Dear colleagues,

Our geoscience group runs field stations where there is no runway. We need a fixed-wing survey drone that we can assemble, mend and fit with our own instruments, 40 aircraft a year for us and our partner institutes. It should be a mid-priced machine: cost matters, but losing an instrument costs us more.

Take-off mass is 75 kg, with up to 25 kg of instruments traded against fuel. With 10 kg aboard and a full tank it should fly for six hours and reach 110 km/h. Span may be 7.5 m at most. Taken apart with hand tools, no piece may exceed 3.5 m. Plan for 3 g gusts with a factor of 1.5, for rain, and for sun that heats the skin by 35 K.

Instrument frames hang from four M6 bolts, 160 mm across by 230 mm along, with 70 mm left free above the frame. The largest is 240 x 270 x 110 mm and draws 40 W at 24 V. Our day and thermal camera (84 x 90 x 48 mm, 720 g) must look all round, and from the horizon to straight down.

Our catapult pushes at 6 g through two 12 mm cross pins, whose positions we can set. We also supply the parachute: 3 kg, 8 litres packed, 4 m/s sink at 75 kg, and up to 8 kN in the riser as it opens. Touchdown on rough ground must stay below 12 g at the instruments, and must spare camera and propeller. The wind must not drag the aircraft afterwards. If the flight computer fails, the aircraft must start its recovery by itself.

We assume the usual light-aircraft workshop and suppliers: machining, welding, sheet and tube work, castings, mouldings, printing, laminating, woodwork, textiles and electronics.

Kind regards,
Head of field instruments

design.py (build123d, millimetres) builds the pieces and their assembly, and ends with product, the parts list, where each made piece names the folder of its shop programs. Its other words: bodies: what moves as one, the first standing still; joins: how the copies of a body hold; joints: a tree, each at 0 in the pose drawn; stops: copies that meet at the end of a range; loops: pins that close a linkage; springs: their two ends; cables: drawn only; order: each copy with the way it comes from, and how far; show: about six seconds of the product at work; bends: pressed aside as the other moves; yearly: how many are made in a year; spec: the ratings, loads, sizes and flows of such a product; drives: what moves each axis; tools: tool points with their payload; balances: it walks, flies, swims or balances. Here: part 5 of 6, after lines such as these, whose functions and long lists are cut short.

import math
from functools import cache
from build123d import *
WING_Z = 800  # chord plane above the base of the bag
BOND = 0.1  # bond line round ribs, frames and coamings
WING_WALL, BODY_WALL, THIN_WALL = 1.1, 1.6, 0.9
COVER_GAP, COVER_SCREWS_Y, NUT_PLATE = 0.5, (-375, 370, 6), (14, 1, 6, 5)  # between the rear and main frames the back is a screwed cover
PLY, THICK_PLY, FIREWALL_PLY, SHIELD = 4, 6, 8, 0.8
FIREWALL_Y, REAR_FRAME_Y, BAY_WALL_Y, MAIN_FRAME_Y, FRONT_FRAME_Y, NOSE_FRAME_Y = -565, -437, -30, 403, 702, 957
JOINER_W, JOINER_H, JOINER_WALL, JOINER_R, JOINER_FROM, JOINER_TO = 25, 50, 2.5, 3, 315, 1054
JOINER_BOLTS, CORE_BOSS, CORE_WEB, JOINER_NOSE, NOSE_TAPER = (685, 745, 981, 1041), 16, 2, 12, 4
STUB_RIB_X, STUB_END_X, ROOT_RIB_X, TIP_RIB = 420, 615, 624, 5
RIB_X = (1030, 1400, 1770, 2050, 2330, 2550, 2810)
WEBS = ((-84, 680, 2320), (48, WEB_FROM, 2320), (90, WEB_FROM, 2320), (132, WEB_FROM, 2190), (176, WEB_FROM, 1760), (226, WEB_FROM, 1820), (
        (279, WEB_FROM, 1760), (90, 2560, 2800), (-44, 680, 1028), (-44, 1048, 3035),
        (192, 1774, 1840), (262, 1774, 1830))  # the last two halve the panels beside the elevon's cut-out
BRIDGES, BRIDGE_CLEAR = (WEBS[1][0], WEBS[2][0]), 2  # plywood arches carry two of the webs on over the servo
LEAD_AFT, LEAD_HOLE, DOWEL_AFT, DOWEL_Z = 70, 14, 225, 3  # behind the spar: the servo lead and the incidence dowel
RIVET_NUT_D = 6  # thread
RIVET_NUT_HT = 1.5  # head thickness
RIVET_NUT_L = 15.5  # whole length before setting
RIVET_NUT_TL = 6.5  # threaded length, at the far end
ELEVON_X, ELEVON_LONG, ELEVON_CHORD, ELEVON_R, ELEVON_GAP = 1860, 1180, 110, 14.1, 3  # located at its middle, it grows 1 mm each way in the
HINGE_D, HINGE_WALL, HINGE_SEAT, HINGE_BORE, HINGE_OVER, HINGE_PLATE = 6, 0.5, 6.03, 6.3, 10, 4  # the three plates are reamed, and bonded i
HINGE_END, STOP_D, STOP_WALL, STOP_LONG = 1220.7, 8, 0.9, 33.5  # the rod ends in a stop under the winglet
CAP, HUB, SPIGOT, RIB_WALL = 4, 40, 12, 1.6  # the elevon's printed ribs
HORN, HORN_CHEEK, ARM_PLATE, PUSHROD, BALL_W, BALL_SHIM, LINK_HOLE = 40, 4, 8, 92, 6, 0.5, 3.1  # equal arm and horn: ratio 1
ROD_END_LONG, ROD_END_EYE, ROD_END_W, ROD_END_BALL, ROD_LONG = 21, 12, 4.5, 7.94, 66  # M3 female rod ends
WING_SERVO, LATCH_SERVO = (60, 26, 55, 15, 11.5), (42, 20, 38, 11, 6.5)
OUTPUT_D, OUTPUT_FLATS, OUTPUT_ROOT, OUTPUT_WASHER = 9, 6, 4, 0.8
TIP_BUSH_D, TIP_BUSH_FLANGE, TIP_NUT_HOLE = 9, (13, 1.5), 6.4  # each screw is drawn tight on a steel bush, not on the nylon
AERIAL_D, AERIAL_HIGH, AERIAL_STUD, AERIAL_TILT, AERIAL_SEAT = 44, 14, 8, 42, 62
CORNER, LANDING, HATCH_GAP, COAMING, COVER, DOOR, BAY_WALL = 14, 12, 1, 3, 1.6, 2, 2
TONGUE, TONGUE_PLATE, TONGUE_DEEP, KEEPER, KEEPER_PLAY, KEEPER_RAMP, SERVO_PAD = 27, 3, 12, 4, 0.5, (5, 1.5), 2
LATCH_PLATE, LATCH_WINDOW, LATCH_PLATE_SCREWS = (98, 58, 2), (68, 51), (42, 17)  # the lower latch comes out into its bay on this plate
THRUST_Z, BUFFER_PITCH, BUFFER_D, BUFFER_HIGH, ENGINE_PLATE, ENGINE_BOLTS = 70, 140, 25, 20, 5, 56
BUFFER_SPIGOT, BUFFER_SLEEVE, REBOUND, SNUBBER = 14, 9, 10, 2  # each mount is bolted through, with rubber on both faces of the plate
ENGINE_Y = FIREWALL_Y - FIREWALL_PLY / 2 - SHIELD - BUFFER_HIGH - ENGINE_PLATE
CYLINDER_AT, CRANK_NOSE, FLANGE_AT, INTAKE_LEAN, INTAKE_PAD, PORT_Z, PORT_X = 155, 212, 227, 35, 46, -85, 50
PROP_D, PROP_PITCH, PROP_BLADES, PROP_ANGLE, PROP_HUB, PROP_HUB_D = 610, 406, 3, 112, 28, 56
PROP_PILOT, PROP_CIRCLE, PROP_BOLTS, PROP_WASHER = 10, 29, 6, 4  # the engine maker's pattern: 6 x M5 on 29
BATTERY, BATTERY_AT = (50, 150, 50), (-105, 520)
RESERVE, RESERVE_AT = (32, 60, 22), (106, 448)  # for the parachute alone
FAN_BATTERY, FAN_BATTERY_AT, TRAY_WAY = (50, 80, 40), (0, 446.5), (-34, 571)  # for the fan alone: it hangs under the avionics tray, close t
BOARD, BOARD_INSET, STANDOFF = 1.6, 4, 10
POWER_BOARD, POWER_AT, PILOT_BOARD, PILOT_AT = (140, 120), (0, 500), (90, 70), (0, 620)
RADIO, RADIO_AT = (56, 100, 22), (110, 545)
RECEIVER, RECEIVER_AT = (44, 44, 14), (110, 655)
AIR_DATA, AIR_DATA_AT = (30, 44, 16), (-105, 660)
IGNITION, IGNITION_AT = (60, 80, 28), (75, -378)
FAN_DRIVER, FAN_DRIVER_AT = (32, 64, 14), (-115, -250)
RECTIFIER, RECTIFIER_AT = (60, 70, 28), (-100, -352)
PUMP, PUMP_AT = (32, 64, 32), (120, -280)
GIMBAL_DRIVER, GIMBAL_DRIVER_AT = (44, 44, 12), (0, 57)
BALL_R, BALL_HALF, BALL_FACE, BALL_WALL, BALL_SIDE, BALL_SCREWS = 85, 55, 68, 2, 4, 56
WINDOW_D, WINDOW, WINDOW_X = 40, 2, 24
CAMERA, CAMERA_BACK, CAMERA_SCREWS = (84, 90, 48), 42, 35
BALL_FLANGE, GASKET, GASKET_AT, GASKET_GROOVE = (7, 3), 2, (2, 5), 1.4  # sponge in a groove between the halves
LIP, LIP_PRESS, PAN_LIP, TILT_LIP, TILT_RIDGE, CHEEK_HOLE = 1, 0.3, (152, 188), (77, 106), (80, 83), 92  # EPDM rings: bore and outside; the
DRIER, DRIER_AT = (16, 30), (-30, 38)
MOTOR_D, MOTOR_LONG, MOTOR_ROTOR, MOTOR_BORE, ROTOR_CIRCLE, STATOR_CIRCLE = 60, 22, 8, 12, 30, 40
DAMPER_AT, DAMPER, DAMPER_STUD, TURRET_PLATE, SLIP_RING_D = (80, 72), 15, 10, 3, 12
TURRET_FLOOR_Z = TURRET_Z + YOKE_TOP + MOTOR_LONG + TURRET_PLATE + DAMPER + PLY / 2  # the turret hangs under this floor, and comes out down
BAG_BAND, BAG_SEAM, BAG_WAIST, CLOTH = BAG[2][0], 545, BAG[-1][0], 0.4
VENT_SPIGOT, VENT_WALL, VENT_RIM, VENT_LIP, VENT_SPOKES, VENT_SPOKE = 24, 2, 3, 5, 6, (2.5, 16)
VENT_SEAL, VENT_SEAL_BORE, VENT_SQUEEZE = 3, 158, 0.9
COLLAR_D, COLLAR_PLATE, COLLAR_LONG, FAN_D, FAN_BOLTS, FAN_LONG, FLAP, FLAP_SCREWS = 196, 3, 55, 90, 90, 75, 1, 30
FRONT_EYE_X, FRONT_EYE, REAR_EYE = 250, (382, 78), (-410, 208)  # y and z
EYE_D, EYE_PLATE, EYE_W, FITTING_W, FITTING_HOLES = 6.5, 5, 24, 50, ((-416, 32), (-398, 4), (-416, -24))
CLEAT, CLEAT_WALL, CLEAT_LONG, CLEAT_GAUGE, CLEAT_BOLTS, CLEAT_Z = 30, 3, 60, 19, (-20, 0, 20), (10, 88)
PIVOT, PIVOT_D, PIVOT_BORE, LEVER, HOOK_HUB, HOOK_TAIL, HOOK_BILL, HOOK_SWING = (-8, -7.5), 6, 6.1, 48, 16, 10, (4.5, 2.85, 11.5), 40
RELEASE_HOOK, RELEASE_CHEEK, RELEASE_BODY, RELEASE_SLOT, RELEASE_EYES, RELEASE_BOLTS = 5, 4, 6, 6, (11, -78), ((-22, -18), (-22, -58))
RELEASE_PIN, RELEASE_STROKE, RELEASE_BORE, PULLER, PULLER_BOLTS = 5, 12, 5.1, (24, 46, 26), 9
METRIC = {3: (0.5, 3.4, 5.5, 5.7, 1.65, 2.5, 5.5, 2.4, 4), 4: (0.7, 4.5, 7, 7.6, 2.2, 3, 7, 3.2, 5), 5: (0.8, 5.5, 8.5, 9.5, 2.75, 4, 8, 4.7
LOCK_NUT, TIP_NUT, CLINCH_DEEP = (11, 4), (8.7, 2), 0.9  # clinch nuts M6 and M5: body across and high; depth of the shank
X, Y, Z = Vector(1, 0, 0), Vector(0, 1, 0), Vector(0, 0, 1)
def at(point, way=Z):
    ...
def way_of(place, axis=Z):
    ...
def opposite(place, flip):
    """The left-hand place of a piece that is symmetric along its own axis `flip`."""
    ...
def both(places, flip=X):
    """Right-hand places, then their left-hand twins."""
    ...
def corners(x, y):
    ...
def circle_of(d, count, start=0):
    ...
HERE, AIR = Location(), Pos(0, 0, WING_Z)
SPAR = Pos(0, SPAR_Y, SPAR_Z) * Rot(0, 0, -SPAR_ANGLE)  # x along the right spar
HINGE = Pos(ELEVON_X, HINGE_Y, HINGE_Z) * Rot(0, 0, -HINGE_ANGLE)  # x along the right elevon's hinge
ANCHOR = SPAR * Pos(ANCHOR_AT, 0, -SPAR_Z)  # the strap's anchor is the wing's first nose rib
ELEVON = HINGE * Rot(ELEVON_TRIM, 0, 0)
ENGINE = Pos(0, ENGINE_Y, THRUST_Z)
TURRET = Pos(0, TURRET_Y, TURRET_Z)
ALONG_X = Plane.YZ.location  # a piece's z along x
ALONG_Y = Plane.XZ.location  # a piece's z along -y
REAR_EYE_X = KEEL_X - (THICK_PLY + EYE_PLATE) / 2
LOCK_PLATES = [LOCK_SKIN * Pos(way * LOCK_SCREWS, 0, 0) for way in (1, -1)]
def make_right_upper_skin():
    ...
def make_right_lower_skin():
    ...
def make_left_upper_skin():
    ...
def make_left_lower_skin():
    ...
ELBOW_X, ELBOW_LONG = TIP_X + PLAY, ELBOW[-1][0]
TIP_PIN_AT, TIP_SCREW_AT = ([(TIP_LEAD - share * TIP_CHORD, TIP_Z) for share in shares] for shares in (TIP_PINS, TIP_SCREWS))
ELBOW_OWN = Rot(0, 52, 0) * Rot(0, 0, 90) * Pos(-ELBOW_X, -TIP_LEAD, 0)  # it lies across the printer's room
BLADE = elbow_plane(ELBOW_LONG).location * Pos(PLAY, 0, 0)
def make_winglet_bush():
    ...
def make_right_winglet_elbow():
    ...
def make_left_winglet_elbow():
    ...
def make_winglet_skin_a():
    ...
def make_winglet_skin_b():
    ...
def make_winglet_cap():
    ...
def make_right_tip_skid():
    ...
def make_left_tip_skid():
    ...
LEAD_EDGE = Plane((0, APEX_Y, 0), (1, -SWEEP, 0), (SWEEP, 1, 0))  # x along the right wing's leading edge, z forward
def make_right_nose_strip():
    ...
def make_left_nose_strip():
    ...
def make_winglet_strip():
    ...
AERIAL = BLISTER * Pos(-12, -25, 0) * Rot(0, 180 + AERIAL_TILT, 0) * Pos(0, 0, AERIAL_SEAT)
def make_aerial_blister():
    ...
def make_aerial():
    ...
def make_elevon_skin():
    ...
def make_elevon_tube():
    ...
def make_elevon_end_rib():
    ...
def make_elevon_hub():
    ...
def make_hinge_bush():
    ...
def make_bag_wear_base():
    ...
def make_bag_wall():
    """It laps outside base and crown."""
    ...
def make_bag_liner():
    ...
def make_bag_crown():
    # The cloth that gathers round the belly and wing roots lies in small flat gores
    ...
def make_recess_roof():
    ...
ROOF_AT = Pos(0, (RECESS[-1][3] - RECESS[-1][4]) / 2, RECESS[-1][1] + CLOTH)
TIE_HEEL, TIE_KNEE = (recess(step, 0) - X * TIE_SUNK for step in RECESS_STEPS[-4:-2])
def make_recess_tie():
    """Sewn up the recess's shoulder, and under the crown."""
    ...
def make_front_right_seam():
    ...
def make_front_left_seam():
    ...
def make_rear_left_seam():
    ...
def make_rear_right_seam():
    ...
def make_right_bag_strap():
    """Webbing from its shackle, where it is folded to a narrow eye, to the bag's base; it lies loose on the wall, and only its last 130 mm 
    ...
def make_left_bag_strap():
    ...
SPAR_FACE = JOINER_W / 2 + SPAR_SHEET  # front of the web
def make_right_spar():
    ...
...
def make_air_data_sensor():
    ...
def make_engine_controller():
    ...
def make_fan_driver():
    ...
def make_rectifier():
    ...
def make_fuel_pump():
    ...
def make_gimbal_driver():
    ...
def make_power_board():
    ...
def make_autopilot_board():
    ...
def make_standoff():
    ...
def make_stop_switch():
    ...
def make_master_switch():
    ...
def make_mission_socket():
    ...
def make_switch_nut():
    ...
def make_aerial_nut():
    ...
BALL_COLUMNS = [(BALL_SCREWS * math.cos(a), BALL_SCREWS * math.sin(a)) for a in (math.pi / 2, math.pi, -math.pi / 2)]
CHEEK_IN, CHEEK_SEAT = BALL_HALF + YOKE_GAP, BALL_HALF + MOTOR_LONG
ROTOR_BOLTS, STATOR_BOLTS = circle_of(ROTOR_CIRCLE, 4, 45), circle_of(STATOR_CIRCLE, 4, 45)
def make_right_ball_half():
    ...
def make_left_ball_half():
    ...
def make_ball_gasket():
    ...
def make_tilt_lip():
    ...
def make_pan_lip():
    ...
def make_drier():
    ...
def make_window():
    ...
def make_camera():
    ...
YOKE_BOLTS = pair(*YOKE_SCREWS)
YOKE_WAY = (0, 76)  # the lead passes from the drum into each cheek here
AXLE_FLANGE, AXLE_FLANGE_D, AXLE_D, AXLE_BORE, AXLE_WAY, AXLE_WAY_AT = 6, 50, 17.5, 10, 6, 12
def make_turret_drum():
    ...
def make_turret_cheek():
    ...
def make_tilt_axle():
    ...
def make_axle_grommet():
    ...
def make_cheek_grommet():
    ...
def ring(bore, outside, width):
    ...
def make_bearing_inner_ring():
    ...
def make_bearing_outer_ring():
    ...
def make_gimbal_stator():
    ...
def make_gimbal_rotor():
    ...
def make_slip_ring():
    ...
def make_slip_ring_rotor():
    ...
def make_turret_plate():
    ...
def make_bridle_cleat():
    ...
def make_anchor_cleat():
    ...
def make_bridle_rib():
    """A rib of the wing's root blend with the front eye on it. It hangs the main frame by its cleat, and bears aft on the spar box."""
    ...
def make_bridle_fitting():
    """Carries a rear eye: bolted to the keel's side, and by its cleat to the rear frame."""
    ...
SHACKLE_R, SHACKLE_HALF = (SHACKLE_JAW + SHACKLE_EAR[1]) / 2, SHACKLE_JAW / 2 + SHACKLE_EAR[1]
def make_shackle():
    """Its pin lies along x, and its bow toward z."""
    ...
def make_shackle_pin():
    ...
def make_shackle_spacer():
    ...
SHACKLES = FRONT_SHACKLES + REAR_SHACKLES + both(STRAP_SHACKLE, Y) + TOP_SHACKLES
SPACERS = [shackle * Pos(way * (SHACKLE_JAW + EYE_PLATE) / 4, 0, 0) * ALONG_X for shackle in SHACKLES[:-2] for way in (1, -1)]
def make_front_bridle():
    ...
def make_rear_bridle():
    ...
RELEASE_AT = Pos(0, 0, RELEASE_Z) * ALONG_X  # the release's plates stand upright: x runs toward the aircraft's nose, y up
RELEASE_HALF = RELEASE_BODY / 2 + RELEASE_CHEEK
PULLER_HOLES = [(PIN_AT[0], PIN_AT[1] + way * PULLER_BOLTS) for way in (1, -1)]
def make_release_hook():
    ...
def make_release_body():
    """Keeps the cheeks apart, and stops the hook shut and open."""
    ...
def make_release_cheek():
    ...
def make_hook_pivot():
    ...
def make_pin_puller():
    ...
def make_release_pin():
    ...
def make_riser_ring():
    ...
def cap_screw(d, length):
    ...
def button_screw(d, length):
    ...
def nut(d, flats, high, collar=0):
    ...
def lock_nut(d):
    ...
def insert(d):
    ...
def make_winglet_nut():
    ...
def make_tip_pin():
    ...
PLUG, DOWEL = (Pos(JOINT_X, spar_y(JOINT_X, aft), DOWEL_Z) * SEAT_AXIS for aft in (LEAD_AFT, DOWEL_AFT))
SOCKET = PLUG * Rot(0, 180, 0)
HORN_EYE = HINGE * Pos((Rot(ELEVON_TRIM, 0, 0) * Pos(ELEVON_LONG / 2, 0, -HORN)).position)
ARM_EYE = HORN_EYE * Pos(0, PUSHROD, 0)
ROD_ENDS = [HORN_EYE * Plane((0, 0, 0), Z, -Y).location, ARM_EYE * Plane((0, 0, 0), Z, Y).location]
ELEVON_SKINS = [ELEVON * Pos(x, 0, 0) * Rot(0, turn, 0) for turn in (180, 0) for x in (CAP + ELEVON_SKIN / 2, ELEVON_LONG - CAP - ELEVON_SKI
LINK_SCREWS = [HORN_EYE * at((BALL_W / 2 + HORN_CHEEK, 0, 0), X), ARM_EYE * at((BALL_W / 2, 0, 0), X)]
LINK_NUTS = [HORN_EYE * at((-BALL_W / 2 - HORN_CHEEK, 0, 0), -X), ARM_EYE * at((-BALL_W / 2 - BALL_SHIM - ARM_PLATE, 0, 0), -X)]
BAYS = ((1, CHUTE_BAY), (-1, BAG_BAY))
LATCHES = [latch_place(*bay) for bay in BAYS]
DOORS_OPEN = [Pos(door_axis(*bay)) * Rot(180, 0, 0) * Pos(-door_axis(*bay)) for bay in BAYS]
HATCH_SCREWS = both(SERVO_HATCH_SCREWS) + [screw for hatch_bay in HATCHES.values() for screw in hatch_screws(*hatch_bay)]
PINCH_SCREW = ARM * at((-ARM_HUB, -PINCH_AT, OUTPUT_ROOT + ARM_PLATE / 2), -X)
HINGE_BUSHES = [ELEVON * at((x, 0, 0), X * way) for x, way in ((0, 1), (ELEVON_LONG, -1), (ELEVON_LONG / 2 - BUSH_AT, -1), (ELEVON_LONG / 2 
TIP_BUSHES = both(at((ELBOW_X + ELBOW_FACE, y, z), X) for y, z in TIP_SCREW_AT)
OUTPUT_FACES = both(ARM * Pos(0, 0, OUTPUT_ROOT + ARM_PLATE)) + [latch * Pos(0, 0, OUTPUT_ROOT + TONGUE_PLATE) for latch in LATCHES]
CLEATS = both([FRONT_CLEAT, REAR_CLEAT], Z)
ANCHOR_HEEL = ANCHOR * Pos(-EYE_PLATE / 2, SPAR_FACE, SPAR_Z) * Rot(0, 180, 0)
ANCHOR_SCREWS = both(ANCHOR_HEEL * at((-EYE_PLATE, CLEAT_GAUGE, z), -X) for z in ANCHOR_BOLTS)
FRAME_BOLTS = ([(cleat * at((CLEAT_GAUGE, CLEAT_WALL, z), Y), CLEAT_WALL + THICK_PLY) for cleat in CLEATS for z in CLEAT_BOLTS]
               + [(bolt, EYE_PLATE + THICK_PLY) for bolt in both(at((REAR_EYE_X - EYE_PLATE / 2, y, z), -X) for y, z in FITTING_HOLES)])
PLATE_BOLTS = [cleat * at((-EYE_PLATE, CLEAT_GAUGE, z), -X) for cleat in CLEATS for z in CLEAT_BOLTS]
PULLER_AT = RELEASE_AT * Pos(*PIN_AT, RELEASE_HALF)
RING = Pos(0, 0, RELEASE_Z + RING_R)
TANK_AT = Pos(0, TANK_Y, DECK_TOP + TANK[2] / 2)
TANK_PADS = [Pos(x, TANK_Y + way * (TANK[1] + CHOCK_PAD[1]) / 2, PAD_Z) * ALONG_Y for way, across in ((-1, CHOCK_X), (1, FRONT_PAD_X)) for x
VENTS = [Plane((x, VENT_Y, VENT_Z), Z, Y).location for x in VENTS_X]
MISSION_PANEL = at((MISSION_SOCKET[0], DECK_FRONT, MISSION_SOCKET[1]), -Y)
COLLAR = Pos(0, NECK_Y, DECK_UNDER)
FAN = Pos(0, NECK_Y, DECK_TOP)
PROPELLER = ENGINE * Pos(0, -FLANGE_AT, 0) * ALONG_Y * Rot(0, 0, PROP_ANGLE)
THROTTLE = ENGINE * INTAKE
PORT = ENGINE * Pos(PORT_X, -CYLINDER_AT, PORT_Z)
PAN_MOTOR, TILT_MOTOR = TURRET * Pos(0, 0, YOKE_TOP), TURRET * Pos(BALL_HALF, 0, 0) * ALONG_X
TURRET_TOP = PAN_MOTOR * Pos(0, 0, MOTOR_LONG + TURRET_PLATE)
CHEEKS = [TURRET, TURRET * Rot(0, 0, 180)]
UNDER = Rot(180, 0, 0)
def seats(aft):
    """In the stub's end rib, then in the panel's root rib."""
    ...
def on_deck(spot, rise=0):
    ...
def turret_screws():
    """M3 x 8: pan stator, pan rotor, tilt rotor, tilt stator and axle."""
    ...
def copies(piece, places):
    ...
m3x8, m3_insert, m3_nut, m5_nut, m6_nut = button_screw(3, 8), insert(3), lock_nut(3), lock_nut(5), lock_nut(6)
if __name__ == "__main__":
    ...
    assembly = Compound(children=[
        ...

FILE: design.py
        *copies(button_screw(3, 10), both(place * Pos(0, 0, BODY_WALL + 0.03 + COVER) for place in LOCK_PLATES)),  # Lock cover screw
        *copies(make_stub_rib(), both(rib_plane(STUB_RIB_X).location, Z)),  # Stub rib
        *copies(make_stub_end_rib(), both(rib_plane(STUB_END_X).location, Z)),  # Stub end rib
        *copies(make_dowel_seat(), seats(DOWEL_AFT)),  # Dowel seat
        *copies(make_plug_seat(), seats(LEAD_AFT)),  # Plug seat
        *copies(make_wing_socket(), both(SOCKET, Y)),  # Wing socket
        # wings
        AIR * make_right_lower_skin(),  # Right lower skin-1
        AIR * make_right_upper_skin(),  # Right upper skin-1
        AIR * make_left_lower_skin(),  # Left lower skin-1
        AIR * make_left_upper_skin(),  # Left upper skin-1
        AIR * SPAR * make_right_spar(),  # Right spar-1
        AIR * opposite(SPAR, X) * make_left_spar(),  # Left spar-1
        *copies(make_wing_joiner(), both(SPAR * Pos(JOINER_FROM, 0, 0), Z)),  # Wing joiner
        *copies(make_joiner_core(), both(SPAR * Pos(JOINER_FROM, 0, 0), Z)),  # Joiner core
        *copies(make_joiner_nose(), both(SPAR * Pos(JOINER_FROM, 0, 0), Z)),  # Joiner nose
        *copies(cap_screw(5, 35), both(SPAR * at((along, SPAR_FACE, 0), Y) for along in JOINER_BOLTS[:-1])),  # Joiner bolt
        *copies(m5_nut, both(SPAR * at((along, -JOINER_W / 2, 0), -Y) for along in JOINER_BOLTS)),  # Joiner nut
        *copies(make_root_rib(), both(rib_plane(ROOT_RIB_X).location, Z)),  # Root rib
        *copies(make_incidence_dowel(), both(DOWEL)),  # Incidence dowel
        *copies(make_wing_plug(), both(PLUG, Y)),  # Wing plug
        *copies(make_strap_anchor(), both(ANCHOR * ALONG_X, Z)),  # Strap anchor
        *copies(make_anchor_cleat(), both(ANCHOR_HEEL, Z)),  # Anchor cleat
        *copies(cap_screw(5, 40), both(SPAR * at((JOINER_BOLTS[-1], SPAR_FACE + CLEAT_WALL, 0), Y))),  # Anchor bolt
        *copies(cap_screw(5, 16), ANCHOR_SCREWS),  # Anchor screw
        *copies(m5_nut, [screw * Pos(0, 0, -EYE_PLATE - CLEAT_WALL) * UNDER for screw in ANCHOR_SCREWS]),  # Anchor nut
        *copies(make_nose_rib_2(), both(nose_rib_place(RIB_X[1]), Z)),  # Nose rib 2
        *copies(make_nose_rib_3(), both(nose_rib_place(RIB_X[2]), Z)),  # Nose rib 3
        *copies(make_nose_rib_4(), both(nose_rib_place(RIB_X[3]), Z)),  # Nose rib 4
        *copies(make_nose_rib_5(), both(nose_rib_place(RIB_X[4]), Z)),  # Nose rib 5
        *copies(make_nose_rib_6(), both(nose_rib_place(RIB_X[5]), Z)),  # Nose rib 6
        *copies(make_nose_rib_7(), both(nose_rib_place(RIB_X[6]), Z)),  # Nose rib 7
        *copies(make_rear_rib_1(), both(rib_plane(RIB_X[0]).location, Z)),  # Rear rib 1
        *copies(make_rear_rib_2(), both(rib_plane(RIB_X[1]).location, Z)),  # Rear rib 2
        *copies(make_rear_rib_3(), both(rib_plane(RIB_X[2]).location, Z)),  # Rear rib 3
        *copies(make_rear_rib_4(), both(rib_plane(RIB_X[3]).location, Z)),  # Rear rib 4
        *copies(make_rear_rib_5(), both(rib_plane(RIB_X[4]).location, Z)),  # Rear rib 5
        *copies(make_rear_rib_6(), both(rib_plane(RIB_X[5]).location, Z)),  # Rear rib 6
        *copies(make_rear_rib_7(), both(rib_plane(RIB_X[6]).location, Z)),  # Rear rib 7
        *copies(make_web_1(), both(web_place(WEBS[0][0]), Z)),  # Web 1
        *copies(make_web_2(), both(web_place(WEBS[1][0]), Z)),  # Web 2
        *copies(make_web_3(), both(web_place(WEBS[2][0]), Z)),  # Web 3
        *copies(make_web_4(), both(web_place(WEBS[3][0]), Z)),  # Web 4
        *copies(make_web_5(), both(web_place(WEBS[4][0]), Z)),  # Web 5
        *copies(make_web_6(), both(web_place(WEBS[5][0]), Z)),  # Web 6
        *copies(make_web_7(), both(web_place(WEBS[6][0]), Z)),  # Web 7
        *copies(make_web_8(), both(web_place(WEBS[7][0]), Z)),  # Web 8
        *copies(make_web_9(), both(web_place(WEBS[8][0]), Z)),  # Web 9
        *copies(make_web_10(), both(web_place(WEBS[9][0]), Z)),  # Web 10
        *copies(make_web_11(), both(web_place(WEBS[10][0]), Z)),  # Web 11
        *copies(make_web_12(), both(web_place(WEBS[11][0]), Z)),  # Web 12
        *copies(make_web_13(), both(web_place(WEBS[12][0]), Z)),  # Web 13
        *copies(make_front_bridge(), both(web_place(BRIDGES[0]), Z)),  # Front bridge
        *copies(make_rear_bridge(), both(web_place(BRIDGES[1]), Z)),  # Rear bridge
        AIR * LEAD_EDGE.location * make_right_nose_strip(),  # Right nose strip-1
        AIR * opposite(LEAD_EDGE.location, X) * make_left_nose_strip(),  # Left nose strip-1
        *copies(make_tip_rib(), both(rib_plane(TIP_RIB_X).location, Z)),  # Tip rib
        *copies(make_tip_pin(), both(at((ELBOW_X - TIP_RIB, y, z), X) for y, z in TIP_PIN_AT)),  # Tip pin
        *copies(make_winglet_nut(), both(at((ELBOW_X - TIP_RIB, y, z), -X) for y, z in TIP_SCREW_AT)),  # Winglet nut
        *copies(make_rear_spar(), both(REAR_SPAR, Z)),  # Rear spar
        *copies(make_inner_hinge_rib(), both(HINGE * Pos(HINGE_PLATES[0], 0, 0) * ALONG_X, Z)),  # Inner hinge rib
        *copies(make_middle_hinge_lug(), both(HINGE * Pos(HINGE_PLATES[1], 0, 0) * ALONG_X, Z)),  # Middle hinge lug
        *copies(make_outer_hinge_rib(), both(HINGE * Pos(HINGE_PLATES[2], 0, 0) * ALONG_X, Z)),  # Outer hinge rib
        *copies(make_hinge_rod(), both(HINGE * Pos(HINGE_END - HINGE_ROD_LONG / 2, 0, 0) * ALONG_X)),  # Hinge rod
        *copies(make_hinge_stop(), both(HINGE * Pos(HINGE_END - STOP_LONG, 0, 0) * ALONG_X)),  # Hinge stop
        *copies(make_hinge_nose(), both(HINGE * at((-HINGE_OVER, 0, 0), -X))),  # Hinge nose
        *copies(make_elevon_skin(), both(ELEVON_SKINS)),  # Elevon skin
        *copies(make_elevon_tube(), both(ELEVON * at((x + SPIGOT + 1, 0, 0), X) for x in (CAP, (ELEVON_LONG + HUB) / 2))),  # Elevon tube
        *copies(make_elevon_end_rib(), both([ELEVON, ELEVON * Pos(ELEVON_LONG, 0, 0) * Rot(0, 180, 0)], Z)),  # Elevon end rib
        *copies(make_elevon_hub(), both(ELEVON * Pos(ELEVON_LONG / 2, 0, 0))),  # Elevon hub
        *copies(make_hinge_bush(), both(HINGE_BUSHES)),  # Hinge bush
        AIR * make_right_servo_frame(),  # Right servo frame-1
        AIR * make_left_servo_frame(),  # Left servo frame-1
        AIR * make_right_servo_hatch(),  # Right servo hatch-1
        AIR * make_left_servo_hatch(),  # Left servo hatch-1
        *copies(make_wing_servo(), both(SERVO, Y)),  # Wing servo
        *copies(make_wing_servo_output(), both(ARM * Rot(0, 0, 90), Y)),  # Wing servo output
        *copies(make_servo_arm(), both(ARM * Pos(0, 0, OUTPUT_ROOT + ARM_PLATE / 2), Z)),  # Servo arm
        *copies(cap_screw(4, 20), both(PINCH_SCREW)),  # Pinch screw
        *copies(ring(4.3, 9, OUTPUT_WASHER), OUTPUT_FACES),  # Output washer
        *copies(button_screw(4, 8), [face * Pos(0, 0, OUTPUT_WASHER) for face in OUTPUT_FACES]),  # Output screw

        *copies(m3x8, both(SERVO_SCREWS)),  # Servo screw
        *copies(make_rod_end(), both(ROD_ENDS)),  # Rod end
        *copies(make_rod_end_ball(), both(ROD_ENDS)),  # Rod end ball
        *copies(make_pushrod(), both(HORN_EYE * at((0, (PUSHROD + ROD_LONG) / 2, 0), Y))),  # Pushrod
        *copies(nut(3, *METRIC[3][6:8]), both(end * Pos(0, 0, -ROD_END_LONG) * UNDER for end in ROD_ENDS)),  # Jam nut
        *copies(cap_screw(3, 20), both(LINK_SCREWS[0])),  # Horn bolt
        *copies(cap_screw(3, 20), both(LINK_SCREWS[1])),  # Arm bolt
        *copies(ring(3.2, 7, BALL_SHIM), both(ARM_EYE * at((-BALL_W / 2, 0, 0), -X))),  # Arm washer
        *copies(m3_nut, both(LINK_NUTS)),  # Link nut
        AIR * ELBOW_OWN.inverse() * make_right_winglet_elbow(),  # Right winglet elbow-1
        AIR * opposite(ELBOW_OWN.inverse(), X) * make_left_winglet_elbow(),  # Left winglet elbow-1
        *copies(make_winglet_skin_a(), both(BLADE, Z)),  # Winglet skin A
        *copies(make_winglet_skin_b(), both(BLADE, Z)),  # Winglet skin B
        *copies(make_winglet_cap(), both(BLADE, Z)),  # Winglet cap
        *copies(make_winglet_strip(), both(BLADE, Z)),  # Winglet strip
        *copies(make_winglet_bush(), TIP_BUSHES),  # Winglet bush
        *copies(cap_screw(5, 20), [bush * Pos(0, 0, TIP_BUSH_FLANGE[1]) for bush in TIP_BUSHES]),  # Winglet screw
        AIR * make_right_tip_skid(),  # Right tip skid-1
        AIR * make_left_tip_skid(),  # Left tip skid-1
        AIR * make_aerial_blister(),  # Aerial blister-1
        AIR * AERIAL * make_aerial(),  # Aerial-1
        AIR * AERIAL * Pos(0, 0, -3) * UNDER * make_aerial_nut(),  # Aerial nut-1
        # hatches and doors
        AIR * make_fan_coaming(),  # Fan coaming-1
        AIR * make_fan_hatch(),  # Fan hatch-1
        AIR * make_avionics_coaming(),  # Avionics coaming-1
        AIR * make_avionics_seal(),  # Avionics seal-1
        AIR * make_avionics_hatch(),  # Avionics hatch-1
        AIR * make_mission_coaming(),  # Mission coaming-1
        AIR * make_mission_hatch(),  # Mission hatch-1
        AIR * make_turret_coaming(),  # Turret coaming-1
        AIR * make_turret_hatch(),  # Turret hatch-1
        *copies(m3_insert, [screw * Pos(0, 0, -3 * BOND) for screw in HATCH_SCREWS]),  # Hatch insert
        *copies(m3x8, [screw * Pos(0, 0, COVER - 0.06) for screw in HATCH_SCREWS]),  # Hatch screw
        AIR * STOP_SWITCH * Pos(0, 0, 2.5) * make_stop_switch(),  # Stop switch-1
        AIR * MASTER_SWITCH * Pos(0, 0, 2.5) * make_master_switch(),  # Master switch-1
        AIR * MISSION_PANEL * make_mission_socket(),  # Mission socket-1
        *copies(make_switch_nut(), [switch * Pos(0, 0, -1) * UNDER for switch in SWITCHES] + [MISSION_PANEL * Pos(0, 0, -THICK_PLY) * UNDER]),  # Switch nut
        AIR * make_parachute_tub(),  # Parachute tub-1
        AIR * make_airbag_bay(),  # Airbag bay-1
        AIR * DOORS_OPEN[0] * make_parachute_door(),  # Parachute door-1
        AIR * DOORS_OPEN[1] * make_airbag_door(),  # Airbag door-1
        *copies(make_door_pin(), [at(door_axis(*bay), X) for bay in BAYS]),  # Door pin
        *copies(make_latch_servo(), LATCHES),  # Latch servo
        *copies(make_latch_servo_output(), LATCHES),  # Latch servo output
        *copies(make_latch_tongue(), [latch * Pos(0, 0, OUTPUT_ROOT + TONGUE_PLATE / 2) for latch in LATCHES]),  # Latch tongue
        *copies(button_screw(3, 10), [screw for bay in BAYS for screw in latch_screws(*bay)]),  # Latch screw
        AIR * make_latch_plate(),  # Latch plate-1
        *copies(m3_insert, LATCH_PLATE_AT),  # Latch insert
        *copies(m3x8, [screw * Pos(0, 0, LATCH_PLATE[2]) for screw in LATCH_PLATE_AT]),  # Latch plate screw
        # engine
        *copies(make_engine_buffer(), [at((x, SHIELD_Y - SHIELD / 2, z), -Y) for x, z in BUFFER_AT]),  # Engine buffer
        *copies(make_mount_bush(), [at((x, FIREWALL_Y + FIREWALL_PLY / 2, z), Y) for x, z in BUFFER_AT]),  # Mount bush
        AIR * ENGINE * Pos(0, ENGINE_PLATE / 2, 0) * ALONG_Y * make_engine_plate(),  # Engine plate-1
        *copies(make_rebound_buffer(), [at((x, ENGINE_Y, z), -Y) for x, z in BUFFER_AT]),  # Rebound buffer
        *copies(make_snubbing_washer(), [at((x, ENGINE_Y - REBOUND, z), -Y) for x, z in BUFFER_AT]),  # Snubbing washer
        *copies(cap_screw(6, 50), [at((x, ENGINE_Y - REBOUND - SNUBBER, z), -Y) for x, z in BUFFER_AT]),  # Buffer bolt
        AIR * ENGINE * make_engine(),  # Engine-1
        AIR * ENGINE * make_crankshaft(),  # Crankshaft-1
        *copies(cap_screw(6, 16), [ENGINE * at((x, ENGINE_PLATE, z), Y) for x, z in ENGINE_BOLTS_AT]),  # Engine bolt
        AIR * PORT * make_silencer(),  # Silencer-1
        AIR * THROTTLE * make_throttle_body(),  # Throttle body-1
        AIR * THROTTLE * Pos(0, 0, THROTTLE_Z) * make_butterfly(),  # Butterfly-1
        AIR * THROTTLE * Pos(0, 0, FILTER_Z) * make_air_filter(),  # Air filter-1
        *copies(cap_screw(5, 16), [PORT * at((6, hand * PORT_BOLTS, 0), X) for hand in (1, -1)] + [THROTTLE * Pos(0, hand * INTAKE_BOLTS, 6) for hand in (1, -1)]),  # Flange screw
        AIR * PROPELLER * Pos(0, 0, PROP_HUB / 2) * make_propeller(),  # Propeller-1
        AIR * PROPELLER * Pos(0, 0, PROP_HUB + PROP_WASHER / 2) * make_propeller_washer(),  # Propeller washer-1
        *copies(cap_screw(5, 40), [PROPELLER * Pos(x, y, PROP_HUB + PROP_WASHER) for x, y in circle_of(PROP_CIRCLE, PROP_BOLTS)]),  # Propeller bolt
        # fuel and electrics
        AIR * TANK_AT * make_fuel_tank(),  # Fuel tank-1
        AIR * make_filler_cup(),  # Filler cup-1
        AIR * CUP_MIDDLE * make_filler_seal(),  # Filler seal-1
        AIR * FILLER * make_fuel_cap(),  # Fuel cap-1
        AIR * TANK_AT * OUTLET_AT * make_fuel_outlet(),  # Fuel outlet-1
        AIR * TANK_AT * SENDER * make_level_sender(),  # Level sender-1
        *copies(make_tank_strap(), [on_deck((0, y)) for y in STRAPS_Y]),  # Tank strap
        *copies(make_tank_chock(), TANK_CHOCKS),  # Tank chock
        *copies(make_tank_pad(), TANK_PADS),  # Tank pad
        *copies(make_battery_chock(), BATTERY_CHOCKS),  # Battery chock
        AIR * on_deck(BATTERY_AT) * make_battery(),  # Battery-1
        AIR * on_deck(BATTERY_AT) * make_battery_strap(),  # Battery strap-1
        AIR * on_deck(RESERVE_AT) * make_reserve_battery(),  # Reserve battery-1
        AIR * on_deck(RESERVE_AT) * make_reserve_strap(),  # Reserve strap-1
        AIR * Pos(*FAN_BATTERY_AT, DECK_UNDER) * UNDER * make_fan_battery(),  # Fan battery-1
        AIR * Pos(*FAN_BATTERY_AT, DECK_UNDER) * UNDER * make_fan_battery_strap(),  # Fan battery strap-1
        AIR * on_deck(IGNITION_AT, STANDOFF) * make_engine_controller(),  # Engine controller-1
        AIR * on_deck(FAN_DRIVER_AT, STANDOFF) * make_fan_driver(),  # Fan driver-1
        AIR * on_deck(RECTIFIER_AT, STANDOFF) * make_rectifier(),  # Rectifier-1
        AIR * on_deck(PUMP_AT, STANDOFF) * make_fuel_pump(),  # Fuel pump-1
        AIR * on_deck(RADIO_AT, STANDOFF) * make_data_radio(),  # Data radio-1
        AIR * on_deck(RECEIVER_AT, STANDOFF) * make_satellite_receiver(),  # Satellite receiver-1
        AIR * on_deck(AIR_DATA_AT, STANDOFF) * make_air_data_sensor(),  # Air data sensor-1
        *copies(make_standoff(), [on_deck(spot) for spot in STANDOFF_AT]),  # Standoff
        *copies(m3x8, [on_deck(spot, -PLY) * UNDER for spot in STANDOFF_AT]),  # Standoff screw
        AIR * on_deck(POWER_AT, STANDOFF) * make_power_board(),  # Power board-1
        AIR * on_deck(PILOT_AT, STANDOFF) * make_autopilot_board(),  # Autopilot board-1
        *copies(cap_screw(3, 6), [on_deck(spot, STANDOFF + BOARD) for spot in STANDOFF_AT]),  # Board screw
        # turret
        *copies(make_turret_damper(), [Pos(x, y, TURRET_FLOOR_Z - PLY / 2) * UNDER for x, y in DAMPERS_AT]),  # Turret damper
        *copies(lock_nut(4), [Pos(x, y, TURRET_FLOOR_Z + PLY / 2) for x, y in DAMPERS_AT]),  # Damper nut
        AIR * TURRET_TOP * Pos(0, 0, -TURRET_PLATE / 2) * make_turret_plate(),  # Turret plate-1
        *copies(button_screw(4, 8), [TURRET_TOP * Pos(x, y, -TURRET_PLATE) * UNDER for x, y in corners(*DAMPER_AT)]),  # Damper screw
        AIR * TURRET_TOP * Pos(*GIMBAL_DRIVER_AT, 0) * make_gimbal_driver(),  # Gimbal driver-1
        *copies(m3x8, [TURRET_TOP * Pos(x, y, -TURRET_PLATE) * UNDER for x, y in unit_screws(GIMBAL_DRIVER, GIMBAL_DRIVER_AT)]),  # Driver screw
        AIR * TURRET_TOP * make_slip_ring(),  # Slip ring-1
        AIR * TURRET_TOP * make_slip_ring_rotor(),  # Slip ring rotor-1
        *copies(make_gimbal_stator(), [PAN_MOTOR, TILT_MOTOR]),  # Gimbal stator
        *copies(make_gimbal_rotor(), [PAN_MOTOR, TILT_MOTOR]),  # Gimbal rotor
        *copies(m3x8, turret_screws()),  # Motor screw
        AIR * TURRET * make_turret_drum(),  # Turret drum-1
        *copies(make_turret_cheek(), CHEEKS),  # Turret cheek
        AIR * PAN_MOTOR * Pos(0, 0, LIP / 2) * make_pan_lip(),  # Pan lip-1
        *copies(make_tilt_lip(), [cheek * Pos(CHEEK_IN - LIP / 2, 0, 0) * ALONG_X for cheek in CHEEKS]),  # Tilt lip
        *copies(make_cheek_grommet(), [cheek * at((CHEEK_IN, *YOKE_WAY), -X) for cheek in CHEEKS]),  # Cheek grommet
        *copies(m3_insert, [cheek * at((CHEEK_IN, y, z), X) for cheek in CHEEKS for y, z in YOKE_BOLTS] + [TURRET * at((0, y, z), -X) for y, z in BALL_COLUMNS]),  # Turret insert
        *copies(cap_screw(3, 10), [cheek * at((CHEEK_IN + 5, y, z), X) for cheek in CHEEKS for y, z in YOKE_BOLTS]),  # Cheek screw
        AIR * TURRET * Pos(-CHEEK_SEAT, 0, 0) * ALONG_X * make_tilt_axle(),  # Tilt axle-1
        AIR * TURRET * Pos(AXLE_WAY_AT - CHEEK_SEAT, 0, AXLE_D / 2) * make_axle_grommet(),  # Axle grommet-1
        AIR * TURRET * Pos(-BALL_HALF, 0, 0) * ALONG_X * make_bearing_inner_ring(),  # Tilt bearing inner ring-1
        AIR * TURRET * Pos(-BALL_HALF, 0, 0) * ALONG_X * make_bearing_outer_ring(),  # Tilt bearing outer ring-1
        AIR * TURRET * make_right_ball_half(),  # Right ball half-1
        AIR * TURRET * make_left_ball_half(),  # Left ball half-1
        AIR * TURRET * Pos(GASKET_GROOVE - GASKET / 2, 0, 0) * ALONG_X * make_ball_gasket(),  # Ball gasket-1
        AIR * TURRET * at((BALL_HALF - BALL_SIDE, *DRIER_AT), -X) * make_drier(),  # Drier-1
        *copies(cap_screw(3, 12), [TURRET * at((-6, y, z), -X) for y, z in BALL_COLUMNS]),  # Half screw
        AIR * TURRET * make_camera(),  # Camera-1
        *copies(cap_screw(3, 10), [TURRET * at((CAMERA[0] / 2 + 5, hand * CAMERA_SCREWS, 0), X) for hand in (1, -1)]),  # Camera screw
        AIR * TURRET * Pos(WINDOW_X, BALL_FACE, 0) * ALONG_Y * make_window(),  # Day window-1
        AIR * TURRET * Pos(-WINDOW_X, BALL_FACE, 0) * ALONG_Y * make_window(),  # Thermal window-1
        # landing bag
        make_bag_wear_base(),  # Bag wear base-1
        make_bag_wall(),  # Bag wall-1
        make_bag_crown(),  # Bag crown-1
        make_bag_liner(),  # Bag liner-1
        make_front_right_seam(),  # Front right seam-1
        make_front_left_seam(),  # Front left seam-1
        make_rear_left_seam(),  # Rear left seam-1
        make_rear_right_seam(),  # Rear right seam-1
        ROOF_AT * Pos(0, 0, -CLOTH / 2) * make_recess_roof(),  # Recess roof-1
        *[Pos(0, TIE_KNEE.Y, 0) * Rot(0, 0, turn) * make_recess_tie() for turn in (0, 180)],  # Recess tie
        *[vent * make_vent_seat() for vent in VENTS],  # Vent seat
        *[vent * Pos(0, 0, -VENT_SPIGOT / 2 + 2) * make_band_clamp() for vent in VENTS],  # Vent clamp
        *[vent * make_vent_lid() for vent in VENTS],  # Vent lid
        *[vent * Pos(0, 0, LID_Z - VENT_SEAL / 2) * make_vent_seal() for vent in VENTS],  # Vent seal
        *[vent * Pos(0, 0, STEM_END) * UNDER * insert(4) for vent in VENTS],  # Vent insert
        *[vent * Pos(0, 0, STEM_END) * make_vent_spring() for vent in VENTS],  # Vent spring
        *[vent * Pos(0, 0, STEM_END) * make_vent_retainer() for vent in VENTS],  # Vent retainer
        *[vent * Pos(0, 0, STEM_END - VENT_RIM) * UNDER * button_screw(4, 8) for vent in VENTS],  # Vent screw
        AIR * make_right_bag_strap(),  # Right bag strap-1
        AIR * make_left_bag_strap(),  # Left bag strap-1
        AIR * COLLAR * make_bag_collar(),  # Bag collar-1
        AIR * COLLAR * Pos(0, 0, -COLLAR_LONG / 2) * make_band_clamp(),  # Band clamp-1
        *copies(insert(4), [Pos(x, y, DECK_UNDER) for x, y in FAN_AT]),  # Collar insert
        AIR * COLLAR * Pos(0, 0, -COLLAR_PLATE - FLAP / 2) * make_valve_flap(),  # Valve flap-1
        AIR * COLLAR * Pos(0, 0, -COLLAR_PLATE - FLAP - FLAP_BAR / 2) * make_flap_bar(),  # Flap bar-1
        *copies(button_screw(3, 12), [COLLAR * Pos(0, hand * FLAP_SCREWS, 0) for hand in (1, -1)]),  # Flap screw
        *copies(m3_nut, [COLLAR * Pos(0, hand * FLAP_SCREWS, -COLLAR_PLATE - FLAP - FLAP_BAR) * UNDER for hand in (1, -1)]),  # Flap nut
        AIR * FAN * make_fan_duct(),  # Fan duct-1
        AIR * FAN * make_fan_rotor(),  # Fan rotor-1
        *copies(cap_screw(4, 12), [on_deck(spot, 3) for spot in FAN_AT]),  # Fan screw
        # bridle
        *copies(make_bridle_rib(), both(rib_plane(FRONT_EYE_X).location, Z)),  # Bridle rib
        *copies(make_bridle_fitting(), both(rib_plane(REAR_EYE_X).location, Z)),  # Bridle fitting
        *copies(make_bridle_cleat(), CLEATS),  # Bridle cleat
        *copies(cap_screw(5, 20), [bolt for bolt, _ in FRAME_BOLTS]),  # Fitting bolt
        *copies(ring(5.3, 10, 1), [bolt * Pos(0, 0, -grip) * UNDER for bolt, grip in FRAME_BOLTS]),  # Fitting washer
        *copies(m5_nut, [bolt * Pos(0, 0, -grip - 1) * UNDER for bolt, grip in FRAME_BOLTS]),  # Fitting nut
        *copies(cap_screw(5, 16), PLATE_BOLTS),  # Cleat bolt
        *copies(m5_nut, [bolt * Pos(0, 0, -EYE_PLATE - CLEAT_WALL) * UNDER for bolt in PLATE_BOLTS]),  # Cleat nut
        *copies(make_shackle(), SHACKLES),  # Shackle
        *copies(make_shackle_pin(), [shackle * at((SHACKLE_HALF, 0, 0), X) for shackle in SHACKLES]),  # Shackle pin
        *copies(make_shackle_spacer(), SPACERS),  # Shackle spacer
        AIR * make_front_bridle(),  # Front bridle-1
        AIR * make_rear_bridle(),  # Rear bridle-1
        AIR * RELEASE_AT * make_release_body(),  # Release body-1
        *copies(make_release_cheek(), [RELEASE_AT * Pos(0, 0, way * (RELEASE_BODY + RELEASE_CHEEK) / 2) for way in (1, -1)]),  # Release cheek
        AIR * RELEASE_AT * make_release_hook(),  # Release hook-1
        AIR * RELEASE_AT * Pos(*PIVOT, -RELEASE_HALF) * make_hook_pivot(),  # Hook pivot-1
        *copies(cap_screw(3, 20), [RELEASE_AT * Pos(x, y, RELEASE_HALF) for x, y in RELEASE_BOLTS]),  # Release bolt
        *copies(m3_nut, [RELEASE_AT * Pos(x, y, -RELEASE_HALF) * UNDER for x, y in RELEASE_BOLTS]),  # Release nut
        AIR * PULLER_AT * make_pin_puller(),  # Pin puller-1
        AIR * PULLER_AT * make_release_pin(),  # Release pin-1
        *copies(cap_screw(3, 50), [RELEASE_AT * Pos(x, y, RELEASE_HALF + PULLER[1]) for x, y in PULLER_HOLES]),  # Puller screw
        AIR * RING * ALONG_Y * make_riser_ring(),  # Riser ring-1
    ])


# ---------------------------------------------------------------- the product

SAND, GREY, DARK, BLACK = "#b9a88f paint", "#757988 paint", "#2c2c30 paint", "#1c1c20 plastic"
AL, HARD_AL, STAINLESS = "aluminium 6061-T6", "aluminium 7075-T6", "stainless steel 304"
HANDS = (("Right", 1), ("Left", -1))
NOSE_RIBS, REAR_RIBS = ([f"{part} rib {k + 1}" for k in range(first, len(RIB_X))] for part, first in (("Nose", 1), ("Rear", 0)))
RIBS = NOSE_RIBS + REAR_RIBS
FOAM_WEBS = [f"Web {k + 1}" for k in range(len(WEBS))]
SEATS, SERVO_BRIDGES = ("Dowel seat", "Plug seat"), ("Front bridge", "Rear bridge")
SEAMS = ("Front right seam", "Front left seam", "Rear left seam", "Rear right seam")


def made(material, finish, *names):
    return {name: {"folder": name.lower().replace(" ", "_"), "material": material, "finish": finish} for name in names}


def standard(size, *names):
    return {name: {"bought": size} for name in names}


def bought(what, material, finish, grams, threads=(), **more):
    return {"bought": what, "material": material, "finish": finish, "grams": grams, **({"threads": list(threads)} if threads else {}), **more}


def xyz(point, rise=0):
    return [round(v, 4) for v in Vector(point) + Z * rise]


def thread(d, place, depth, male=False, pitch=None):
    """A thread that runs from a place along its -z."""
    return {"male": male, "d": d, "pitch": pitch or METRIC[d][0], "from": xyz(place.position), "to": xyz((place * Pos(0, 0, -depth)).position)}


def servo_threads(size):
    return [thread(3, at((x, way * size[1] / 2, z), Y * way), 7) for x, z in servo_holes(size) for way in (1, -1)]


def unit(what, size, grams):
    return bought(what, "aluminium", "dark grey paint", grams, [thread(3, at((x, y, 0), -Z), 8) for x, y in unit_screws(size, (0, 0))])


def numbered(name, first, last=None):
    return [f"{name}-{k}" for k in range(first, (last or first) + 1)]


def of(name, hand, count=1):
    """The copies of a piece on the right (1) or left (-1) side."""
    return numbered(name, 1, count) if hand > 0 else numbered(name, count + 1, 2 * count)


def one(name, hand):
    return of(name, hand)[0]


def body_strips(Side, hand):
    return [f"{Side} inner strip-1", f"{Side} outer strip-1", one("Side strip", hand)]


def handed(vector, hand):
    return Vector(hand * vector.X, vector.Y, vector.Z)


def joined(how, piece, *others):
    return [[piece, other, how] for other in others]


def put(names, way=Z, travel=60):
    return {"put": [names] if isinstance(names, str) else names, "from": xyz(way), "travel": travel}


def each(names, places, travel=30):
    """Screws or inserts, each along its own axis."""
    return [put(name, way_of(place), travel) for name, place in zip(names, places)]


def group(name, first, steps, way, travel):
    return [{"group": name, "steps": [{"put": [first] if isinstance(first, str) else first}, *steps]}, put("@" + name, way, travel)]


def hinge(name, on, moves, point, axis, limits=None, **more):
    return {"name": name, "type": "hinge", "on": on, "moves": moves, "at": xyz(point, WING_Z), "axis": xyz(axis), **({"range": limits} if limits else {}), **more}


def drive(joint, fixed, moving, rated, peak, speed):
    return {"joint": joint, "by": [fixed, moving], "rated": rated, "peak": peak, "speed": speed}


def cable(d, start, points, end, finish="black rubber", bodies=None):
    """A lead that leaves one place along its z, passes the points, and goes into another against its z."""
    points = [start.position, *map(Vector, points), end.position]
    ways = [way_of(start), *(((b - a).normalized() + (c - b).normalized()).normalized() for a, b, c in zip(points, points[1:], points[2:])), -way_of(end)]
    return {"d": d, "finish": finish, "through": [[body, xyz(point, WING_Z), xyz(way)] for body, point, way in zip(bodies or ["airframe"] * len(points), points, ways)]}


WING_SERVO_NAME = "sealed brushless servo 24 V, 3 A peak, 6 N m continuous, 12 N m peak, steel gears, magnetic position sensor"
LATCH_SERVO_NAME = "sealed servo 12 V, 2 N m, steel gears"
ENGINE_NAME = "two-stroke aero engine (petrol motor) 70 cc, 4.8 kW at 6500 rpm, with 28 V 400 W generator, crank and head sensors"
THROTTLE_NAME = "throttle body 20 mm with injector and servo 12 V"
FAN_NAME = "brushless motor 24 V 450 W in a ducted fan of 90 mm"
GIMBAL_NAME = "hollow-shaft gimbal motor 60 x 22, 24 V, 0.6 N m, with bearings and absolute encoder"
SLIP_RING_NAME = "capsule slip ring 12 mm, 12 ways of 2 A"
PULLER_NAME = "linear actuator, pin puller 12 V 1.2 A, 500 N, stroke 12, pin of hardened 17-4 PH"
ROD_END_NAME = "female rod end M3, right-hand, bore 3, 2.4 kN"

PIECES = {
    # The body is wetted by petrol and two-stroke oil, which PPSU bears under stress; the wings stay dry. It is plasma-treated before it is painted against the sun
    **made("PPSU", SAND, "Right lower shell", "Left lower shell", "Right shoulder", "Left shoulder", "Back shell", "Deck cover", "Tail shell"),
    **made("PPSU", "light grey plastic", "Right lap strip", "Left lap strip"),
    **made("PC", SAND, "Right lower skin", "Right upper skin", "Left lower skin", "Left upper skin", "Elevon skin"),
    **made("PC", GREY, "Winglet skin A", "Winglet skin B"),
    **made("PC", "light grey plastic", "Right nose strip", "Left nose strip", "Elevon tube"),
    **made("foam", "white plastic", *FOAM_WEBS),
    **made("PA12", "light grey plastic", "Right inner strip", "Right outer strip", "Left inner strip", "Left outer strip", "Side strip", "Rear belly strip", "Middle belly strip", "Front belly strip", "Winglet strip", "Hinge nose"),
    **made("PA12", SAND, "Nose cone", "Elevon end rib", "Elevon hub", "Right servo hatch", "Left servo hatch", "Right winglet elbow", "Left winglet elbow", "Aerial blister", "Fan hatch", "Avionics hatch", "Mission hatch", "Turret hatch", "Parachute door", "Airbag door", "Lock cover"),
    **made("PA12", GREY, "Winglet cap", "Turret drum", "Turret cheek", "Right ball half", "Left ball half"),
    **made("PA12", DARK, "Engine cowl", "Cowl ring"),
    **made("PA12", BLACK, "Vent seat", "Vent lid", "Vent retainer"),
    **made("PA12", "#54463c paint", "Right tip skid", "Left tip skid"),

    **made("PA12", "light grey plastic", *SEATS, "Joiner core", "Joiner nose", "Socket core", "Right servo frame", "Left servo frame", "Fan coaming", "Avionics coaming", "Mission coaming", "Turret coaming", "Filler cup", "Parachute tub", "Airbag bay", "Bag collar",
           "Latch plate", "Tank chock", "Battery chock"),
    # The plywood is varnished all over; the varnish is rubbed off where it is bonded
    **made("plywood", "plywood", "Firewall", "Rear frame", "Bay wall", "Main frame", "Front frame", "Nose frame", "Keel", "Keel doubler", "Deck", "Avionics tray", "Turret floor", "Stub rib", "Stub end rib", "Root rib", "Rear spar", *RIBS, *SERVO_BRIDGES),
    **made(AL, "aluminium", "Spar socket", "Right spar", "Left spar", "Mission beam", "Bridle cleat", "Anchor cleat", "Hinge stop", "Incidence dowel", "Tip rib", "Inner hinge rib", "Middle hinge lug", "Outer hinge rib", "Propeller washer", "Turret plate", "Tilt axle", "Flap bar"),
    **made(HARD_AL, "anodised aluminium", "Upper gusset", "Lower gusset", "Wing joiner", "Catapult hook", "Servo arm", "Latch tongue", "Engine plate", "Bridle rib", "Bridle fitting", "Strap anchor"),
    **made(HARD_AL, "black anodised aluminium", "Release body", "Release cheek"),
    **made("stainless steel 420", "stainless steel", "Release hook"),
    **made("aluminium 5052-H32", "aluminium", "Heat shield"),
    **made(STAINLESS, "stainless steel", "Hinge rod", "Door pin", "Mount bush", "Winglet bush"),
    **made("spring steel", "zinc steel", "Vent spring"),
    **made("HDPE", "white plastic", "Fuel tank"),
    **made("FR4", "green", "Power board", "Autopilot board"),
    **made("fabric", "#17171d fabric", "Bag crown", "Bag wall", "Recess roof"),
    **made("fabric", "#3c3620 fabric", "Bag wear base"),
    **made("fabric", "#8a3a55 fabric", "Bag liner"),
    **made("rubber NBR", "black rubber", "Valve flap", "Tank pad"),
    **made("foam", "black rubber", "Vent seal", "Ball gasket"),  # closed-cell EPDM sponge
    **made("rubber EPDM", "black rubber", "Pan lip", "Tilt lip"),
    # Screws that end in tapped metal go in with medium thread-locker; those in self-locking nuts and nut plates go in dry, and those in the camera ball with sealant under their heads
    **standard("ISO4762 M6x70", "Gusset bolt", "Wing lock bolt"),
    **standard("ISO4762 M6x16", "Engine bolt"),
    **standard("ISO4762 M6x50", "Buffer bolt"),
    **standard("ISO4762 M5x40", "Propeller bolt", "Anchor bolt"),
    **standard("ISO4762 M5x35", "Joiner bolt"),
    **standard("ISO4762 M5x20", "Fitting bolt", "Hook bolt", "Winglet screw"),
    **standard("ISO4762 M5x16", "Flange screw", "Cleat bolt", "Anchor screw"),
    **standard("ISO4762 M4x20", "Pinch screw"),
    **standard("ISO4762 M4x12", "Fan screw"),
    **standard("ISO4762 M3x50", "Puller screw"),
    **standard("ISO4762 M3x20", "Horn bolt", "Arm bolt", "Release bolt"),
    **standard("ISO4762 M3x12", "Half screw"),
    **standard("ISO4762 M3x10", "Cheek screw", "Camera screw"),
    **standard("ISO4762 M3x6", "Board screw"),
    **standard("ISO7380 M4x8", "Output screw", "Damper screw", "Vent screw"),
    **standard("ISO7380 M3x12", "Flap screw"),
    **standard("ISO7380 M3x10", "Latch screw", "Cover screw", "Lock cover screw"),
    **standard("ISO7380 M3x8", "Servo screw", "Hatch screw", "Standoff screw", "Driver screw", "Motor screw", "Cowl screw", "Latch plate screw"),
    **standard("ISO7040 M6", "Gusset nut"),
    **standard("ISO7040 M5", "Joiner nut", "Fitting nut", "Cleat nut", "Anchor nut", "Hook nut"),
    **standard("ISO10511 M4", "Damper nut"),
    **standard("ISO10511 M3", "Link nut", "Flap nut", "Release nut"),
    **standard("ISO4032 M3", "Jam nut"),
    **standard("ISO7089 M5", "Fitting washer", "Hook washer"),
    **standard("ISO7089 M4", "Output washer"),
    **standard("DIN137 M6", "Wing lock washer"),
    **standard("ISO7089 M3", "Arm washer"),
    **standard("INSERT M3x5", "Hatch insert", "Turret insert", "Cowl insert", "Latch insert"),
    **standard("INSERT M4x6", "Collar insert", "Vent insert"),
    **standard("ISO2338 5x20", "Tip pin"),
    **standard("ISO2338 6x14", "Hook pivot"),
    **standard("ROD M3x66", "Pushrod"),
    **standard("BEARING 6802", "Tilt bearing inner ring", "Tilt bearing outer ring"),  # with rubber seals, 2RS
    "Filler seal": {"bought": "ORING 43x5", "material": "rubber NBR"},
    "Standoff": bought("hexagon standoff M3 x 10, tapped through", "brass", "nickel", 1.7, [thread(3, Pos(0, 0, STANDOFF), STANDOFF)]),
    "Rod end": bought(ROD_END_NAME, "zinc steel", "zinc steel", 4.5, [thread(3, at((0, 0, -ROD_END_LONG), -Z), 10)]),
    "Rod end ball": bought(ROD_END_NAME, "bearing steel", "chrome", 1.5),
    "Wing servo": bought(WING_SERVO_NAME, "aluminium", "dark grey paint", 190, servo_threads(WING_SERVO)),
    "Wing servo output": bought(WING_SERVO_NAME, "steel", "steel", 6, [thread(4, Pos(0, 0, WING_SERVO[4]), 10)]),
    "Latch servo": bought(LATCH_SERVO_NAME, "aluminium", "dark grey paint", 72, servo_threads(LATCH_SERVO)),
    "Latch servo output": bought(LATCH_SERVO_NAME, "steel", "steel", 5, [thread(4, Pos(0, 0, LATCH_SERVO[4]), 10)]),
    "Wing socket": bought("keyed float-mount blind-mate connector 15 mm, 1 mm of float, 4 poles of 8 A and one coaxial: socket", "brass", "nickel", 14),
    "Wing plug": bought("keyed float-mount blind-mate connector 15 mm, 1 mm of float, 4 poles of 8 A and one coaxial: plug", "brass", "nickel", 14),
    "Aerial": bought("puck aerial 44 mm, stud M8", "ABS", BLACK, 35, [thread(AERIAL_STUD, HERE, 12, True, 1.25)]),
    "Aerial nut": {"bought": "ISO4035 M8"},
    "Pitot tube": bought("pitot-static tube 8 x 135", "aluminium", "aluminium", 18),
    "Stop switch": bought("latching stop button 12 mm, two normally open poles, sealed, 28 V 3 A", "stainless steel", "#c0281e plastic", 14, [thread(12, HERE, 10, True, 0.75)]),
    "Master switch": bought("key switch 12 mm, two poles, sealed, 28 V 1 A", "stainless steel", "stainless steel", 14, [thread(12, HERE, 10, True, 0.75)]),
    "Mission socket": bought("keyed panel socket 12 mm, 4 poles of 5 A", "brass", "nickel", 14, [thread(12, HERE, 14, True, 0.75)]),
    **{name: bought("self-locking bond-on nut plate M3, base 14", "stainless steel", "stainless steel", 1.8, [thread(3, HERE, NUT_PLATE[3])]) for name in ("Nut plate", "Lock nut plate")},
    **{name: bought(f"self-locking clinch nut M{d}, all-metal, hardened", "zinc steel", "zinc steel", grams, [thread(d, Pos(0, 0, size[1]), size[1] + CLINCH_DEEP)])
       for name, d, size, grams in (("Wing lock nut", 6, LOCK_NUT, 2.3), ("Winglet nut", 5, TIP_NUT, 0.7))},
    "Rivet nut": bought("blind rivet nut M6, flat head, sheet 0.5-3, steel", "zinc steel", "zinc steel", 4.28, [thread(RIVET_NUT_D, Pos(0, 0, RIVET_NUT_HT - RIVET_NUT_L + RIVET_NUT_TL), RIVET_NUT_TL)]),
    "Hinge bush": bought("dry plain bearing bush 6 x 8 x 6, PTFE on bronze", "bronze", "bronze", 1),
    "Drier": bought("silica gel drier in a perforated aluminium can 16 x 30", "aluminium", "aluminium", 6),
    "Avionics seal": bought("closed-cell foam strip 3 x 2.2, cut to length", "foam", "black rubber", 1),
    "Switch nut": bought("panel nut M12 x 0.75", "brass", "nickel", 2, [thread(12, Pos(0, 0, 3), 3, False, 0.75)]),
    "Engine": bought(ENGINE_NAME, "aluminium", "#2a2a2c paint", 4280, [
        *(thread(6, at((x, 0, z), Y), 16) for x, z in ENGINE_BOLTS_AT),
        *(thread(5, INTAKE * Pos(0, hand * INTAKE_BOLTS, 0), 14) for hand in (1, -1)),
        *(thread(5, at((PORT_X, hand * PORT_BOLTS - CYLINDER_AT, PORT_Z), X), 14) for hand in (1, -1))]),
    "Crankshaft": bought(ENGINE_NAME, "steel", "steel", 520, [thread(5, ALONG_Y * Pos(x, y, FLANGE_AT), 12) for x, y in circle_of(PROP_CIRCLE, PROP_BOLTS, PROP_ANGLE)]),
    "Silencer": bought("silencer for a 70 cc two-stroke, 70 x 160", "stainless steel", "#3a3634 paint", 480),
    "Throttle body": bought(THROTTLE_NAME, "aluminium", "#2a2a2c paint", 230),
    "Butterfly": bought(THROTTLE_NAME, "brass", "brass", 8),
    "Air filter": bought("foam air filter 72 x 46, neck 30 with band clamp", "rubber", "black rubber", 50),
    "Propeller": bought("three-blade carbon pusher propeller 24 x 16 inch", "carbon fibre", BLACK, 330),
    "Engine buffer": bought("fail-safe engine mount 25, M6: load cushion on its steel sleeve", "rubber CR", "black rubber", 24),
    "Rebound buffer": bought("fail-safe engine mount 25, M6: rebound cushion", "rubber CR", "black rubber", 5),
    "Snubbing washer": bought("snubbing washer 25 x 6.4 x 2", "zinc steel", "zinc steel", 7),
    "Turret damper": bought("rubber buffer mount 15 x 15 M4, stud 10 mm and tapped hole", "rubber", "black rubber", 7, [thread(4, HERE, DAMPER_STUD, True), thread(4, Pos(0, 0, DAMPER), 6)]),
    "Fuel cap": bought("expanding filler cap 36 with fluted knob and vent valve", "rubber NBR", DARK, 55),
    "Fuel outlet": bought("push-in tank outlet 10 with felt clunk, barb 6", "rubber NBR", "black rubber", 15),
    "Firewall grommet": bought("push-in cable sleeve grommet for a 20 mm hole, 9 mm panel", "rubber FKM", "black rubber", 3),
    "Axle grommet": bought("push-in cable grommet for a 6 mm hole", "rubber", "black rubber", 0.2),
    "Cheek grommet": bought("push-in sealing grommet for a 6 mm hole, 2 mm panel, cable 2.5", "rubber", "black rubber", 0.2),
    "Tank strap": bought("webbing strap 25 mm, hook and loop", "fabric", "#1c1c20 fabric", 25),
    "Battery strap": bought("webbing strap 25 mm, hook and loop, short", "fabric", "#1c1c20 fabric", 8),
    "Battery": bought("lithium-ion battery 6S 22.2 V 5 Ah, 40 A, with protection, charge control, thermistor and sleep input", "ABS", "#27406e plastic", 820),
    "Reserve battery": bought("lithium-ion battery 3S 11.1 V 0.85 Ah, 8 A, with protection, thermistor, charging socket and sleep input", "ABS", "#27406e plastic", 80),
    "Reserve strap": bought("webbing strap 25 mm, hook and loop, shortest", "fabric", "#1c1c20 fabric", 5),
    "Fan battery": bought("lithium-polymer battery 6S 22.2 V 1.3 Ah, 40 A, with protection and charging socket", "ABS", "#27406e plastic", 250),
    "Fan battery strap": bought("webbing strap 25 mm, hook and loop, shorter", "fabric", "#1c1c20 fabric", 7),
    "Engine controller": bought("ignition and injection controller 24 V 20 W, with 12 V for pump and throttle, kill input and data output", "aluminium", "dark grey paint", 190),
    "Fan driver": bought("brushless speed controller 24 V 40 A", "aluminium", "dark grey paint", 55),
    "Rectifier": bought("three-phase rectifier and regulator 25 V 16 A", "aluminium", "dark grey paint", 220),
    "Fuel pump": bought("fuel pump 12 V 8 W, 3 bar, with filter and regulator", "aluminium", "dark grey paint", 130),
    "Level sender": bought("capacitive fuel level sender 150 mm, 5 V 0.1 W, in a push-in bung 16", "rubber NBR", "black rubber", 30),
    "Data radio": bought("data and video radio 24 V 25 W, with heat sink and blower", "aluminium", "dark grey paint", 250),
    "Satellite receiver": bought("satellite receiver with patch aerial and compass 5 V 0.5 W", "ABS", BLACK, 45),
    "Air data sensor": bought("air data sensor for speed and height, with pitot and static ports, 5 V 0.1 W", "aluminium", "dark grey paint", 25),
    "Gimbal driver": unit("two-axis gimbal driver 24 V 2 A with video encoder and 12 V camera supply", GIMBAL_DRIVER, 40),
    "Gimbal stator": bought(GIMBAL_NAME, "aluminium", "black paint", 120, [thread(3, Pos(x, y, MOTOR_LONG), 7) for x, y in STATOR_BOLTS]),
    "Gimbal rotor": bought(GIMBAL_NAME, "aluminium", "black paint", 80, [thread(3, at((x, y, 0), -Z), 7) for x, y in ROTOR_BOLTS]),
    "Slip ring": bought(SLIP_RING_NAME, "ABS", BLACK, 8),
    "Slip ring rotor": bought(SLIP_RING_NAME, "rubber", "black rubber", 2),
    "Camera": bought("day zoom and thermal camera module with rate gyros 12 V 10 W", "aluminium", "black paint", 720, [thread(3, at((CAMERA[0] / 2, hand * CAMERA_SCREWS, 0), X), 8) for hand in (1, -1)]),
    "Day window": bought("optical glass window 40 x 2", "glass", "clear", 6),
    "Thermal window": bought("germanium window 40 x 2", "glass", "#40444c plastic", 13),
    "Fan duct": bought(FAN_NAME, "aluminium", "dark grey paint", 330),
